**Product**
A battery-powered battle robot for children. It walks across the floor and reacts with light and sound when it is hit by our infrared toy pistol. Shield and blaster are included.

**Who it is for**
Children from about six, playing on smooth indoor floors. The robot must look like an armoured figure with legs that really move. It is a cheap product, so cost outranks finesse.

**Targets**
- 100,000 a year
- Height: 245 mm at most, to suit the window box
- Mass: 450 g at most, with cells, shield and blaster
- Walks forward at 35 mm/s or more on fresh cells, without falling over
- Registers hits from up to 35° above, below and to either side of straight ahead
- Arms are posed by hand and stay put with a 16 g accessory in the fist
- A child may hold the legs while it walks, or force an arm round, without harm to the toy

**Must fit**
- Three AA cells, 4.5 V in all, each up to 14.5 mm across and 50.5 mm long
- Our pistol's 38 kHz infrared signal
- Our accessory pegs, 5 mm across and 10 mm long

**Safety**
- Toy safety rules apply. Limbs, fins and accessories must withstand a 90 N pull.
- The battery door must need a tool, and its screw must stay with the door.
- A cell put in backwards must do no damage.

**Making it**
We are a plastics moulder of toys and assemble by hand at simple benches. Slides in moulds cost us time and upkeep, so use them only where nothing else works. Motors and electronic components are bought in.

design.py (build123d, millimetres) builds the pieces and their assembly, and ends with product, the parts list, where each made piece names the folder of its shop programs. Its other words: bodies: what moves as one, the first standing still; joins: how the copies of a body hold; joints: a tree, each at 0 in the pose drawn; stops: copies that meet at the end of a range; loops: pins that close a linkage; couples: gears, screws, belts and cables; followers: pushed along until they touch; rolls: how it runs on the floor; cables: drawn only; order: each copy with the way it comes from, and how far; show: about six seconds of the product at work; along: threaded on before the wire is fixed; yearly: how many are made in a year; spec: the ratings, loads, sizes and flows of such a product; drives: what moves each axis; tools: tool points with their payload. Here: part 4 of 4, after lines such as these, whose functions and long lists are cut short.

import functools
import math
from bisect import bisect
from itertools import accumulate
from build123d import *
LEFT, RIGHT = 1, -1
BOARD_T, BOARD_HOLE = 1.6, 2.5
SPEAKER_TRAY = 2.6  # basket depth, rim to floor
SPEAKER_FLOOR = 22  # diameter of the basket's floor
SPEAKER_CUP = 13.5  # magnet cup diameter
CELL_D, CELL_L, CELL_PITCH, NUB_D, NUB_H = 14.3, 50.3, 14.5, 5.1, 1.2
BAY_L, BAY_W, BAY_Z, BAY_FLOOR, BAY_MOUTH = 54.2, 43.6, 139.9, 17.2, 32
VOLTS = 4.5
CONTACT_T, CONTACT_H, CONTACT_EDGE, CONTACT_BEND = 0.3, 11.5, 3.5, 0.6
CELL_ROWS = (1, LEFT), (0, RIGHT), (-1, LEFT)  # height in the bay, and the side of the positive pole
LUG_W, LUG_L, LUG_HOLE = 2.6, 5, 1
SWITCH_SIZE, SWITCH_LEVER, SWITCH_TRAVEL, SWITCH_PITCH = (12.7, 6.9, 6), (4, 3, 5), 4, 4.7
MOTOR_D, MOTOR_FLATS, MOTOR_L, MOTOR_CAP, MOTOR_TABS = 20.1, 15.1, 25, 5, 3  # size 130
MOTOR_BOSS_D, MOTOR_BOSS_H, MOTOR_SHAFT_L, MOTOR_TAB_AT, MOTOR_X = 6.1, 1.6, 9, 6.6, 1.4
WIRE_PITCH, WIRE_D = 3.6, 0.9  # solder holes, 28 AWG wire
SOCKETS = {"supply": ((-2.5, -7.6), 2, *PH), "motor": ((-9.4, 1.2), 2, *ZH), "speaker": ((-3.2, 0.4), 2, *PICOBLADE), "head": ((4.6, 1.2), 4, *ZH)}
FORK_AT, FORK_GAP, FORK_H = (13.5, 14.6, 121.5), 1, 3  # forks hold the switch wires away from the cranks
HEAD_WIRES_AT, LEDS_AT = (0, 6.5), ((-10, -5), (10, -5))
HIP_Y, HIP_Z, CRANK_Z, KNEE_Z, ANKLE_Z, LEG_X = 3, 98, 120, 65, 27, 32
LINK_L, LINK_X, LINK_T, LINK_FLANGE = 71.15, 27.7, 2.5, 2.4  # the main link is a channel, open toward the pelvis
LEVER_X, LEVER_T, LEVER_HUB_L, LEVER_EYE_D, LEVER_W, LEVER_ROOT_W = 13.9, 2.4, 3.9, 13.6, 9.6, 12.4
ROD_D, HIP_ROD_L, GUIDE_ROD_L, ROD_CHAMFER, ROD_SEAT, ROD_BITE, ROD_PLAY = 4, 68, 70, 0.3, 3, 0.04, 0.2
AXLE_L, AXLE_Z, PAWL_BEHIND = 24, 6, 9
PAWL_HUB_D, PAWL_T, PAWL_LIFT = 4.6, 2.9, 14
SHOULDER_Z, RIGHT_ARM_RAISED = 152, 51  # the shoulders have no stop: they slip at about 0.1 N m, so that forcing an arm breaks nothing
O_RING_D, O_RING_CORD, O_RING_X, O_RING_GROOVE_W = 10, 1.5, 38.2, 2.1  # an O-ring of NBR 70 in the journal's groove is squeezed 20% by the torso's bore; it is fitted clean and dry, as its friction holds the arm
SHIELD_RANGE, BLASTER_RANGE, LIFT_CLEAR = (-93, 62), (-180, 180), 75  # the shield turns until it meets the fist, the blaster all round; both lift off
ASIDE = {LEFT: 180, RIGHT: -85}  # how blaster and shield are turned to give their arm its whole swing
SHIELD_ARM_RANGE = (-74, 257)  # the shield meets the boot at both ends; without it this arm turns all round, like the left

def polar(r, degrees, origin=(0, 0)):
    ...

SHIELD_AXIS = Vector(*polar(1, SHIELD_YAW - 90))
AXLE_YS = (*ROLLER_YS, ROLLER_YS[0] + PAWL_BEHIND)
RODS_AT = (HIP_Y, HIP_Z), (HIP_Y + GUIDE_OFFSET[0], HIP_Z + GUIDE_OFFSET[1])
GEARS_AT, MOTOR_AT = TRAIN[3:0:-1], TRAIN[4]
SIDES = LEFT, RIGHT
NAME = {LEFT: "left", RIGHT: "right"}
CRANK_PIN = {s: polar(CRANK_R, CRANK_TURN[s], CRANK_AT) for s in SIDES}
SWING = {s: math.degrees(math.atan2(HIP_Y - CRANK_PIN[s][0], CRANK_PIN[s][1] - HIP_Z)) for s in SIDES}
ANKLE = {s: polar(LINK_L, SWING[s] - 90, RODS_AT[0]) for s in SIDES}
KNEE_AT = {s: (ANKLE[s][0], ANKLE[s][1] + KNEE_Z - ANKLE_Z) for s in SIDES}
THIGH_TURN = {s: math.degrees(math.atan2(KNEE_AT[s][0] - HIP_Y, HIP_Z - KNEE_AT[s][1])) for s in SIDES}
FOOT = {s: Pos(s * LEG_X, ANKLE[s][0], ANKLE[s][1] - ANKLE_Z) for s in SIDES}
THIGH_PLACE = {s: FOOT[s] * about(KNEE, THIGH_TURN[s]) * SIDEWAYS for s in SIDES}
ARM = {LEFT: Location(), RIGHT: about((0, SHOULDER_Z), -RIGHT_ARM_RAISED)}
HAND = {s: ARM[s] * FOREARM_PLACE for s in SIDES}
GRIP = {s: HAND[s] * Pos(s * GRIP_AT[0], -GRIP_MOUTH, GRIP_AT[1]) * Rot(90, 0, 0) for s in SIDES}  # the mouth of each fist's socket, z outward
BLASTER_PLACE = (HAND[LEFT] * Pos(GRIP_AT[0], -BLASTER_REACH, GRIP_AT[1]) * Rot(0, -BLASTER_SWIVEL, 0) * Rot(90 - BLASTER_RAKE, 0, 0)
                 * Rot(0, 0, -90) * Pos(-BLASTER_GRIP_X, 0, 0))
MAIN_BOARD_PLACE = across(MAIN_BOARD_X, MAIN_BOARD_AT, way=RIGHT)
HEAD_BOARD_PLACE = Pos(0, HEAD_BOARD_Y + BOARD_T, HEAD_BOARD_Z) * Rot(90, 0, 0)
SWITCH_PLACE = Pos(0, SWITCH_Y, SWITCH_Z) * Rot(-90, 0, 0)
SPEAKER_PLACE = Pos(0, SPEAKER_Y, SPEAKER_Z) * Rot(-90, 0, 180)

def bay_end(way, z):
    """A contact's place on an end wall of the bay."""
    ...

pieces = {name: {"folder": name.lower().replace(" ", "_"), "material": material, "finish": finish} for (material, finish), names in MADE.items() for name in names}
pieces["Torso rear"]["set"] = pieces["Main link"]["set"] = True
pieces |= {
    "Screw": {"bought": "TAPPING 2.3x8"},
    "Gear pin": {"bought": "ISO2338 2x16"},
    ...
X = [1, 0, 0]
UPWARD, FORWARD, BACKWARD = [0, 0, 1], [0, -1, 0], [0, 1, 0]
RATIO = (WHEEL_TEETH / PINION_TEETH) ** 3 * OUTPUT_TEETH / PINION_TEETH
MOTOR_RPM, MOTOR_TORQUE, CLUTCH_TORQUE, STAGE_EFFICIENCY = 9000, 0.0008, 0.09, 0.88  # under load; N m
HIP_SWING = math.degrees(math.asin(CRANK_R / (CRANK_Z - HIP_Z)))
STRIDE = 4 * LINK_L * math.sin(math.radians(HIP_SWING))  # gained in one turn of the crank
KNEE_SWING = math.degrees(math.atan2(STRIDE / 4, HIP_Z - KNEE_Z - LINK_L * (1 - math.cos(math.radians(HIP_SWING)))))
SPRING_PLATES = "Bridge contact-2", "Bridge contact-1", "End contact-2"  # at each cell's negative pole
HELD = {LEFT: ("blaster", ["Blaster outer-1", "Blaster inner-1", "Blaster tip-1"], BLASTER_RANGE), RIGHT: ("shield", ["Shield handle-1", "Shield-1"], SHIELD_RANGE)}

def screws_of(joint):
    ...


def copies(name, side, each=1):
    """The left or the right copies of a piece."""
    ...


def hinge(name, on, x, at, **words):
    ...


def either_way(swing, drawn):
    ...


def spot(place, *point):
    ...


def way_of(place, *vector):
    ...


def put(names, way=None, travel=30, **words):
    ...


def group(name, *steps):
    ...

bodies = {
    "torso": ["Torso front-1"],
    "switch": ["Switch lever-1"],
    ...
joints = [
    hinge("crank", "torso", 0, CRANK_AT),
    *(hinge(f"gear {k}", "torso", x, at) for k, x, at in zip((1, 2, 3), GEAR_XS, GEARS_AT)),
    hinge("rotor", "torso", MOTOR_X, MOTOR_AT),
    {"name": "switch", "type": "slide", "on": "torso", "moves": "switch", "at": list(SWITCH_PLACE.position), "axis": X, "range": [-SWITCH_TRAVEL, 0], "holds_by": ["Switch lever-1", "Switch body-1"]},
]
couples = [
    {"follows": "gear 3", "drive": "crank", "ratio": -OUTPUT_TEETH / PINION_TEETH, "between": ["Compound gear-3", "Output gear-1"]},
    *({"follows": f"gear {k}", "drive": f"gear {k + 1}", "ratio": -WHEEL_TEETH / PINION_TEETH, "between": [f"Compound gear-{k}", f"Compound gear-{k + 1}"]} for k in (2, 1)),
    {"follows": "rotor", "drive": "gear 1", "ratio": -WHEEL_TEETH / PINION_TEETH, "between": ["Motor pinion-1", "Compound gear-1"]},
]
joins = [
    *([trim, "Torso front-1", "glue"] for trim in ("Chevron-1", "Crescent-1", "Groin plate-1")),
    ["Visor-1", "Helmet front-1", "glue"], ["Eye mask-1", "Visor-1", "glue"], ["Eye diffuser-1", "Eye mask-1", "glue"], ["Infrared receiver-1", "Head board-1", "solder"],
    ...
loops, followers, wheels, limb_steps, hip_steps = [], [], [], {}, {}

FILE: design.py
for s in SIDES:
    side, Side, out, inward = NAME[s], NAME[s].title(), [s, 0, 0], [-s, 0, 0]
    (link,), (lever_copy,), (guide,), (pegs,), (cover,), (shin,), (sole_copy,), (rim_copy,), (pawl_copy,), (ring_copy,), (outer_knee,), (inner_knee,) = (
        copies(name, s) for name in ("Main link", "Hip lever", "Guide link", "Boot peg half", "Boot screw half", "Shin plate", "Sole", "Sole rim", "Pawl", "Friction ring",
                                     "Outer knee pin", "Inner knee pin"))
    rollers, treads, caps, axles = copies("Roller", s, 2), copies("Tread", s, 2), copies("Ankle cap", s, 2), copies("Axle", s, 3)
    hip_clip, guide_clip = copies("Clip", s, 2)
    thigh_outer, thigh_inner = f"{Side} thigh outer-1", f"{Side} thigh inner-1"
    arm_front, arm_rear, hand_front, hand_rear = (f"{Side} {part} {half}-1" for part in ("upper arm", "forearm") for half in ("front", "rear"))
    (weapon, held, swivel), (grip_ring_copy,) = HELD[s], copies("Grip ring", s)
    axles_at = [tuple(spot(FOOT[s], 0, y, AXLE_Z))[1:] for y in AXLE_YS]

    bodies |= {
        f"{side} leg": [link, lever_copy],
        f"{side} guide": [guide],
        f"{side} boot": [pegs, cover, shin, sole_copy, rim_copy, *caps, *axles, *screws_of(f"{side} boot"), *screws_of(f"{side} sole")],
        f"{side} thigh": [thigh_outer, thigh_inner, outer_knee, inner_knee, *screws_of(f"{side} thigh")],
        f"{side} toe roller": [rollers[0], treads[0]],
        f"{side} heel roller": [rollers[1], treads[1]],
        f"{side} pawl": [pawl_copy],
        f"{side} arm": [arm_front, arm_rear, hand_front, hand_rear, ring_copy, *screws_of(f"{side} upper arm"), *screws_of(f"{side} forearm")],
        weapon: [*held, grip_ring_copy],
    }
    joints += [
        hinge(f"{side} hip", "torso", s * LINK_X, RODS_AT[0], moves=f"{side} leg", range=either_way(HIP_SWING, SWING[s])),
        hinge(f"{side} guide", "torso", s * LEG_X, RODS_AT[1], range=either_way(HIP_SWING, SWING[s])),
        hinge(f"{side} ankle", f"{side} leg", s * LEG_X, ANKLE[s], moves=f"{side} boot", range=either_way(HIP_SWING, -SWING[s])),
        hinge(f"{side} knee", f"{side} boot", s * LEG_X, KNEE_AT[s], moves=f"{side} thigh", range=either_way(KNEE_SWING, THIGH_TURN[s])),
        hinge(f"{side} toe roller", f"{side} boot", s * LEG_X, axles_at[0]),
        hinge(f"{side} heel roller", f"{side} boot", s * LEG_X, axles_at[1]),
        hinge(f"{side} pawl", f"{side} boot", s * LEG_X, axles_at[2], range=[-PAWL_LIFT, 2]),
        hinge(f"{side} shoulder", "torso", s * O_RING_X, (0, SHOULDER_Z), moves=f"{side} arm", axis=[-1, 0, 0], holds_by=[ring_copy, "Torso front-1"], after={f"{weapon}.turn": ASIDE[s]},
              **({"range": list(SHIELD_ARM_RANGE)} if s == RIGHT else {})),
        {"name": weapon, "type": "turn-slide", "on": f"{side} arm", "moves": weapon, "at": list(GRIP[s].position), "axis": way_of(GRIP[s], 0, 0, 1),
         "range": {"turn": list(swivel), "slide": [0, LIFT_CLEAR]}, "comes_out": True, "holds_by": [grip_ring_copy, hand_front]},
    ]
    loops += [
        {"between": [f"{side} leg", "crank"], "type": "slot", "at": [s * (LEVER_X + LEVER_T / 2), *CRANK_PIN[s]], "axis": X, "along": [0, *polar(1, 90 + SWING[s])]},
        {"between": [f"{side} guide", f"{side} boot"], "at": [s * LEG_X, *polar(LINK_L, SWING[s] - 90, RODS_AT[1])], "axis": X},
        {"between": [f"{side} thigh", "torso"], "type": "slot", "at": [s * (HIP_ROD_L / 2 - 1), *RODS_AT[0]], "axis": X, "along": [0, *polar(1, 90 + THIGH_TURN[s])]},
    ]
    followers.append({"joint": f"{side} pawl", "between": [pawl_copy, rollers[0]], "toward": 1})
    wheels += [[f"{side} toe roller", treads[0]], [f"{side} heel roller", treads[1]]]
    joins += [[link, lever_copy, "stake"], [shin, pegs, "glue"], [caps[0], pegs, "glue"], [caps[1], cover, "glue"], [outer_knee, thigh_outer, "glue"], [inner_knee, thigh_inner, "glue"],
              *([a, b, "press"] for a, b in zip(treads, rollers)), [hip_clip, "Hip rod-1", "snap"], [guide_clip, "Guide rod-1", "snap"]]

    over_boot = {way: [list(Vector(way * x, 0, 0) + Vector(way_of(THIGH_PLACE[s], 0, 0, z * (s == RIGHT)))) for x, z in ((1.4, 0), (0.6, 6.5), (1, 2.3), (35, 0))] for way in SIDES}
    limb_steps[s] = [
        *(group(f"{side} roller {k}", put(rollers[k]), put(treads[k], [-1, 0, 0], 20), put(axles[k], X)) for k in (0, 1)),
        group(f"{side} catch", put(pawl_copy), put(axles[2], X)),
        group(f"{side} foot", put(sole_copy), *(put(f"@{side} roller {k}", UPWARD, 20) for k in (0, 1)),
              put(f"@{side} catch", UPWARD, 20, turn={"at": [0, *axles_at[2]], "axis": X, "angle": -PAWL_LIFT}), put(rim_copy, UPWARD)),
        group(f"{side} leg", put(pegs), *(put(name, [-1, 0, 0], 40) for name in (guide, link)[::s]), put(cover, [-1, 0, 0], 40), put(screws_of(f"{side} boot"), [-1, 0, 0]),
              put(caps[0], X, 15), put(caps[1], [-1, 0, 0], 15), put(shin, FORWARD), put(f"@{side} foot", [0, 0, -1]), put(screws_of(f"{side} sole"), [0, 0, -1], 20),
              put(thigh_inner, path=over_boot[-s]), put(inner_knee, inward, 15), put(lever_copy, inward, 15)),
        group(f"{side} arm", put(arm_front), put(arm_rear, way_of(ARM[s], 0, 1, 0)), put(screws_of(f"{side} upper arm"), way_of(ARM[s], 0, 1, 0), 25),
              put(hand_front, path=[way_of(HAND[s], 0, -1, 0), way_of(ARM[s], 0, -30, 0)]), put(hand_rear, way_of(HAND[s], 0, 1, 0)),
              put(screws_of(f"{side} forearm"), way_of(HAND[s], 0, 1, 0), 25), put(ring_copy, inward, 10)),
    ]
    # Each leg goes on with its thigh open, so that the guide link can be held to its rod and both links clipped
    hip_steps[s] = [put(f"@{side} leg", out, 40), put(hip_clip, path=[[0, 0, -6], [s * 15, 0, 0]]), put(guide_clip, [0, 0, -1], 8),
                    put(thigh_outer, path=over_boot[s]), put(screws_of(f"{side} thigh"), out, 25), put(outer_knee, out, 15)]

stops = [{"joint": "shield.turn", "at": end, "between": ["Shield-1", "Right forearm front-1"]} for end in SHIELD_RANGE]
stops += [{"joint": "right shoulder", "at": end, "between": ["Shield-1", "Boot screw half-2"]} for end in SHIELD_ARM_RANGE]
stops += [{"joint": f"{NAME[s]} pawl", "at": -PAWL_LIFT, "between": [*copies("Pawl", s), *copies("Sole rim", s)]} for s in SIDES]

LID_SIDE = [-1, 0, 0]

order = [
    *limb_steps[LEFT], *limb_steps[RIGHT],
    group("motor", put(["Motor-1", "Motor shaft-1"]), put("Motor pinion-1", LID_SIDE, 10)),
    group("clutch", put("Crankshaft-1"), *(put(name, X, 25) for name in ("Clutch spring-1", "Output gear-1", "Clutch dog-1"))),
    group("drive", put("Gear case-1"), put("@motor", LID_SIDE, 45), put("@clutch", LID_SIDE), put([f"Gear pin-{k}" for k in (1, 2, 3)], LID_SIDE, 20),
          *(put(f"Compound gear-{k}", LID_SIDE, 20) for k in (3, 2, 1)), put("Gear case lid-1", LID_SIDE, 20), put(screws_of("case"), LID_SIDE, 20),
          put("Main board-1", LID_SIDE, 10), put(screws_of("main board"), LID_SIDE, 15), put("Crank-1", X, 10), put("Crank-2", LID_SIDE, 10),
          put(["Hip rod-1", "Guide rod-1"], LID_SIDE, 60), *hip_steps[LEFT], *hip_steps[RIGHT]),
    group("helmet rear", put("Helmet rear-1"), put([f"Speaker {part}-1" for part in ("basket", "cone", "gasket", "terminals")], FORWARD)),
    group("sensor", put("Head board-1"), put("Infrared receiver-1", FORWARD, 10)),
    group("head", put("Helmet front-1"), *(put(name, BACKWARD, 35) for name in ("Visor-1", "Eye mask-1", "Eye diffuser-1", "@sensor")), put(screws_of("head board"), BACKWARD),
          put(["Left fin-1", "Right fin-1"], BACKWARD, 25), put("@helmet rear", BACKWARD), put(screws_of("helmet"), BACKWARD, 35)),
    group("chest", put("Torso front-1"), put(["Chevron-1", "Crescent-1", "Groin plate-1"], FORWARD, 20)),
    group("blaster", put("Blaster inner-1"), put("Blaster tip-1", way_of(BLASTER_PLACE, 0, -1, 0), 20), put("Blaster outer-1", way_of(BLASTER_PLACE, 0, -1, 0), 20),
          put("Grip ring-1", way_of(GRIP[LEFT], 0, 0, -1), 10)),
    group("shield", put("Shield-1"), put("Shield handle-1", list(-SHIELD_AXIS), 25), put("Grip ring-2", way_of(GRIP[RIGHT], 0, 0, -1), 10)),
    *(group(f"sprung contact {k}", put(plate), put(f"Cell spring-{k}", [way, 0, 0], 10)) for k, (plate, (_, way)) in enumerate(zip(SPRING_PLATES, CELL_ROWS), 1)),
    put("Torso rear-1"),
    *(put(name, BACKWARD, 25) for name in ("End contact-1", *(f"@sprung contact {k}" for k in (1, 2, 3)))),
    put(["Switch body-1", "Switch lever-1"], FORWARD),
    put("@drive", FORWARD, 70), put("@head", FORWARD, 70), put("@left arm", FORWARD, 50), put("@right arm", FORWARD, 50),
    put("@chest", FORWARD, 100), put(screws_of("torso"), BACKWARD, 40),
    *(put(f"Cell-{k}", BACKWARD, 20) for k in (1, 2, 3)),
    put("Screw retainer-1", BACKWARD, 10), put("Battery door-1", path=[[0, 0, -2], [0, 15, 0]]), put(screws_of("door"), BACKWARD, 15),
    *(put(f"@{HELD[s][0]}", way_of(GRIP[s], 0, 0, 1), 20) for s in SIDES),
]


def wire(colour, first_way, points, last_way):
    """A wire in the torso or head that runs smoothly through its points."""
    points = [Vector(p) for p in points]
    ways = [Vector(first_way), *((b - a).normalized() + (c - b).normalized() for a, b, c in zip(points, points[1:], points[2:])), Vector(last_way)]
    return {"d": WIRE_D, "finish": f"{colour} plastic", "through": [["torso", list(p), list(w.normalized())] for p, w in zip(points, ways)]}


def row(middle, count, pitch):
    return [(middle[0] + (k - (count - 1) / 2) * pitch, middle[1]) for k in range(count)]


def plug(socket, pin):
    """A wire's pin on the main board, and where it leaves its plug."""
    middle, ways, pitch, high = SOCKETS[socket]
    return [spot(MAIN_BOARD_PLACE, *row(middle, ways, pitch)[pin], BOARD_T + up) for up in (0, high)]


def over_case(socket, pin, y):
    """From a plug, past the board's upper edge and onto the top of the gear case."""
    start, top = plug(socket, pin)
    return [start, top, top + Vector(-3.4, 0, 3.6), (top.X + 0.3, (2 * top.Y + y) / 3, 152), (-16.8, (top.Y + 2 * y) / 3, 155.2), (-10.5, y, 158.2)]


def through_fork(side):
    x, y, z = FORK_AT
    return [(side * x, y, z + up * FORK_H) for up in (1, -1)]


def up_neck(y):
    return [(-4.5, y, 158.3), (0, y, 163), (0, y, 170)]


LUG = {s: spot(bay_end(s, BAY_Z + s * CELL_PITCH / 2), CELL_PITCH / 2, LUG_W / 2 - LUG_L, CONTACT_T) for s in SIDES}
SWITCH_PINS = [spot(SWITCH_PLACE, x, 0, -SWITCH_SIZE[2] - 1.2) for x in (0, SWITCH_PITCH)]
MOTOR_PINS = [Vector(MOTOR_X + MOTOR_L + MOTOR_TABS, MOTOR_AT[0], MOTOR_AT[1] + way * MOTOR_TAB_AT) for way in (1, -1)]
SPEAKER_PINS = [spot(SPEAKER_PLACE, way * SPEAKER_CUP / 10, -(SPEAKER_FLOOR + SPEAKER_CUP) / 4, -SPEAKER_TRAY - 1.3) for way in (-1, 1)]
HEAD_PINS = [spot(HEAD_BOARD_PLACE, *at, 0) for at in row(HEAD_WIRES_AT, 4, WIRE_PITCH)]

# One rail: 4.5 V from three AA cells, 0.35 A walking and 1 A at most, through the 2 A slide switch, which is also the stop, then a polarity diode and a resettable fuse on the main board.
# Motor: low-side MOSFET with a flyback diode, by the motor plug. Speaker: one transistor, by the speaker plug.
# Eye LEDs and the 38 kHz receiver on the head board: one output and one input of the controller, by four wires through the neck.
cables = [
    wire("red", (-1, -0.3, 0), [LUG[LEFT], (20, 12, 151), (13.8, 14.2, 138), *through_fork(LEFT), (13.1, 13.4, 111), (10, 10.4, 105.2), SWITCH_PINS[1]], (-1, 0, 0)),
    wire("red", (-0.7, 0, 0.7), [SWITCH_PINS[0], (-4.5, 10.1, 106), (-10, 10.8, 107), (-13, 13.6, 112), *through_fork(RIGHT)[::-1], (-13.7, 14.4, 129.5), (-19.9, 13.3, 133.4), (-26.7, 8.3, 133.6), *plug("supply", 0)[::-1]], X),
    wire("black", (0.3, -0.7, 0.6), [LUG[RIGHT], (-26.5, 9, 128.6), (-29.1, 4.1, 131.9), (-27.8, 2, 134), *plug("supply", 1)[::-1]], X),
    *(wire(colour, (-1, 0, 0), [*over_case("motor", k, y), (8.5, y, 158.2), (15, y, 153.5), (21, y, pin.Z - 2 + 5 * k), (28.5, y - 1.5, pin.Z - 1 + 2 * k), (31.8, -2, pin.Z), pin], (-0.8, -0.6, 0))
      for k, (colour, y, pin) in enumerate(zip(("red", "blue"), (6, 4.8), MOTOR_PINS))),
    *(wire("yellow", (-1, 0, 0), [*over_case("speaker", k, y), *up_neck(y), (pin.X, 9, pin.Z - 3), pin], BACKWARD) for k, (y, pin) in enumerate(zip((2.4, 1.2), SPEAKER_PINS))),
    *(wire(colour, (-1, 0, 0), [*over_case("head", k, y), *up_neck(y), (pin.X, y - 1, pin.Z - 7), (pin.X, -8.2, pin.Z - 0.4), pin], FORWARD)
      for k, (colour, y, pin) in enumerate(zip(("red", "green", "white", "black"), (-0.6, -1.8, -3, -4.2), HEAD_PINS))),
]

product = {
    "name": "Infrared battle toy robot",
    "yearly": 100000,
    "pieces": pieces,
    "bodies": bodies,
    "joins": joins,
    "joints": joints,
    "stops": stops,
    "loops": loops,
    "couples": couples,
    "followers": followers,
    "rolls": {"along": FORWARD, "wheels": wheels},
    "drives": [{"joint": "crank", "by": ["Motor-1", "Motor shaft-1"], "rated": round(MOTOR_TORQUE * RATIO * STAGE_EFFICIENCY ** 4, 3), "peak": CLUTCH_TORQUE, "speed": round(6 * MOTOR_RPM / RATIO)}],
    "tools": [{"on": f"{NAME[s].title()} forearm front-1", "at": list(GRIP[s].position), "payload_kg": 0.016} for s in SIDES],
    "cables": cables,
    "order": order,
    "show": [
        {"light": True, "seconds": 0.5},
        {"move": {"left shoulder": 65, "right shoulder": -20}, "seconds": 1.2},
        {"move": {"crank": 4 * 360, "roll": 4 * STRIDE}, "seconds": 3.3, "steady": True},
        {"move": {"left shoulder": 0, "right shoulder": 30}, "seconds": 1.2},
    ],
    "spec": {"grams": 375, "volts": VOLTS},
}
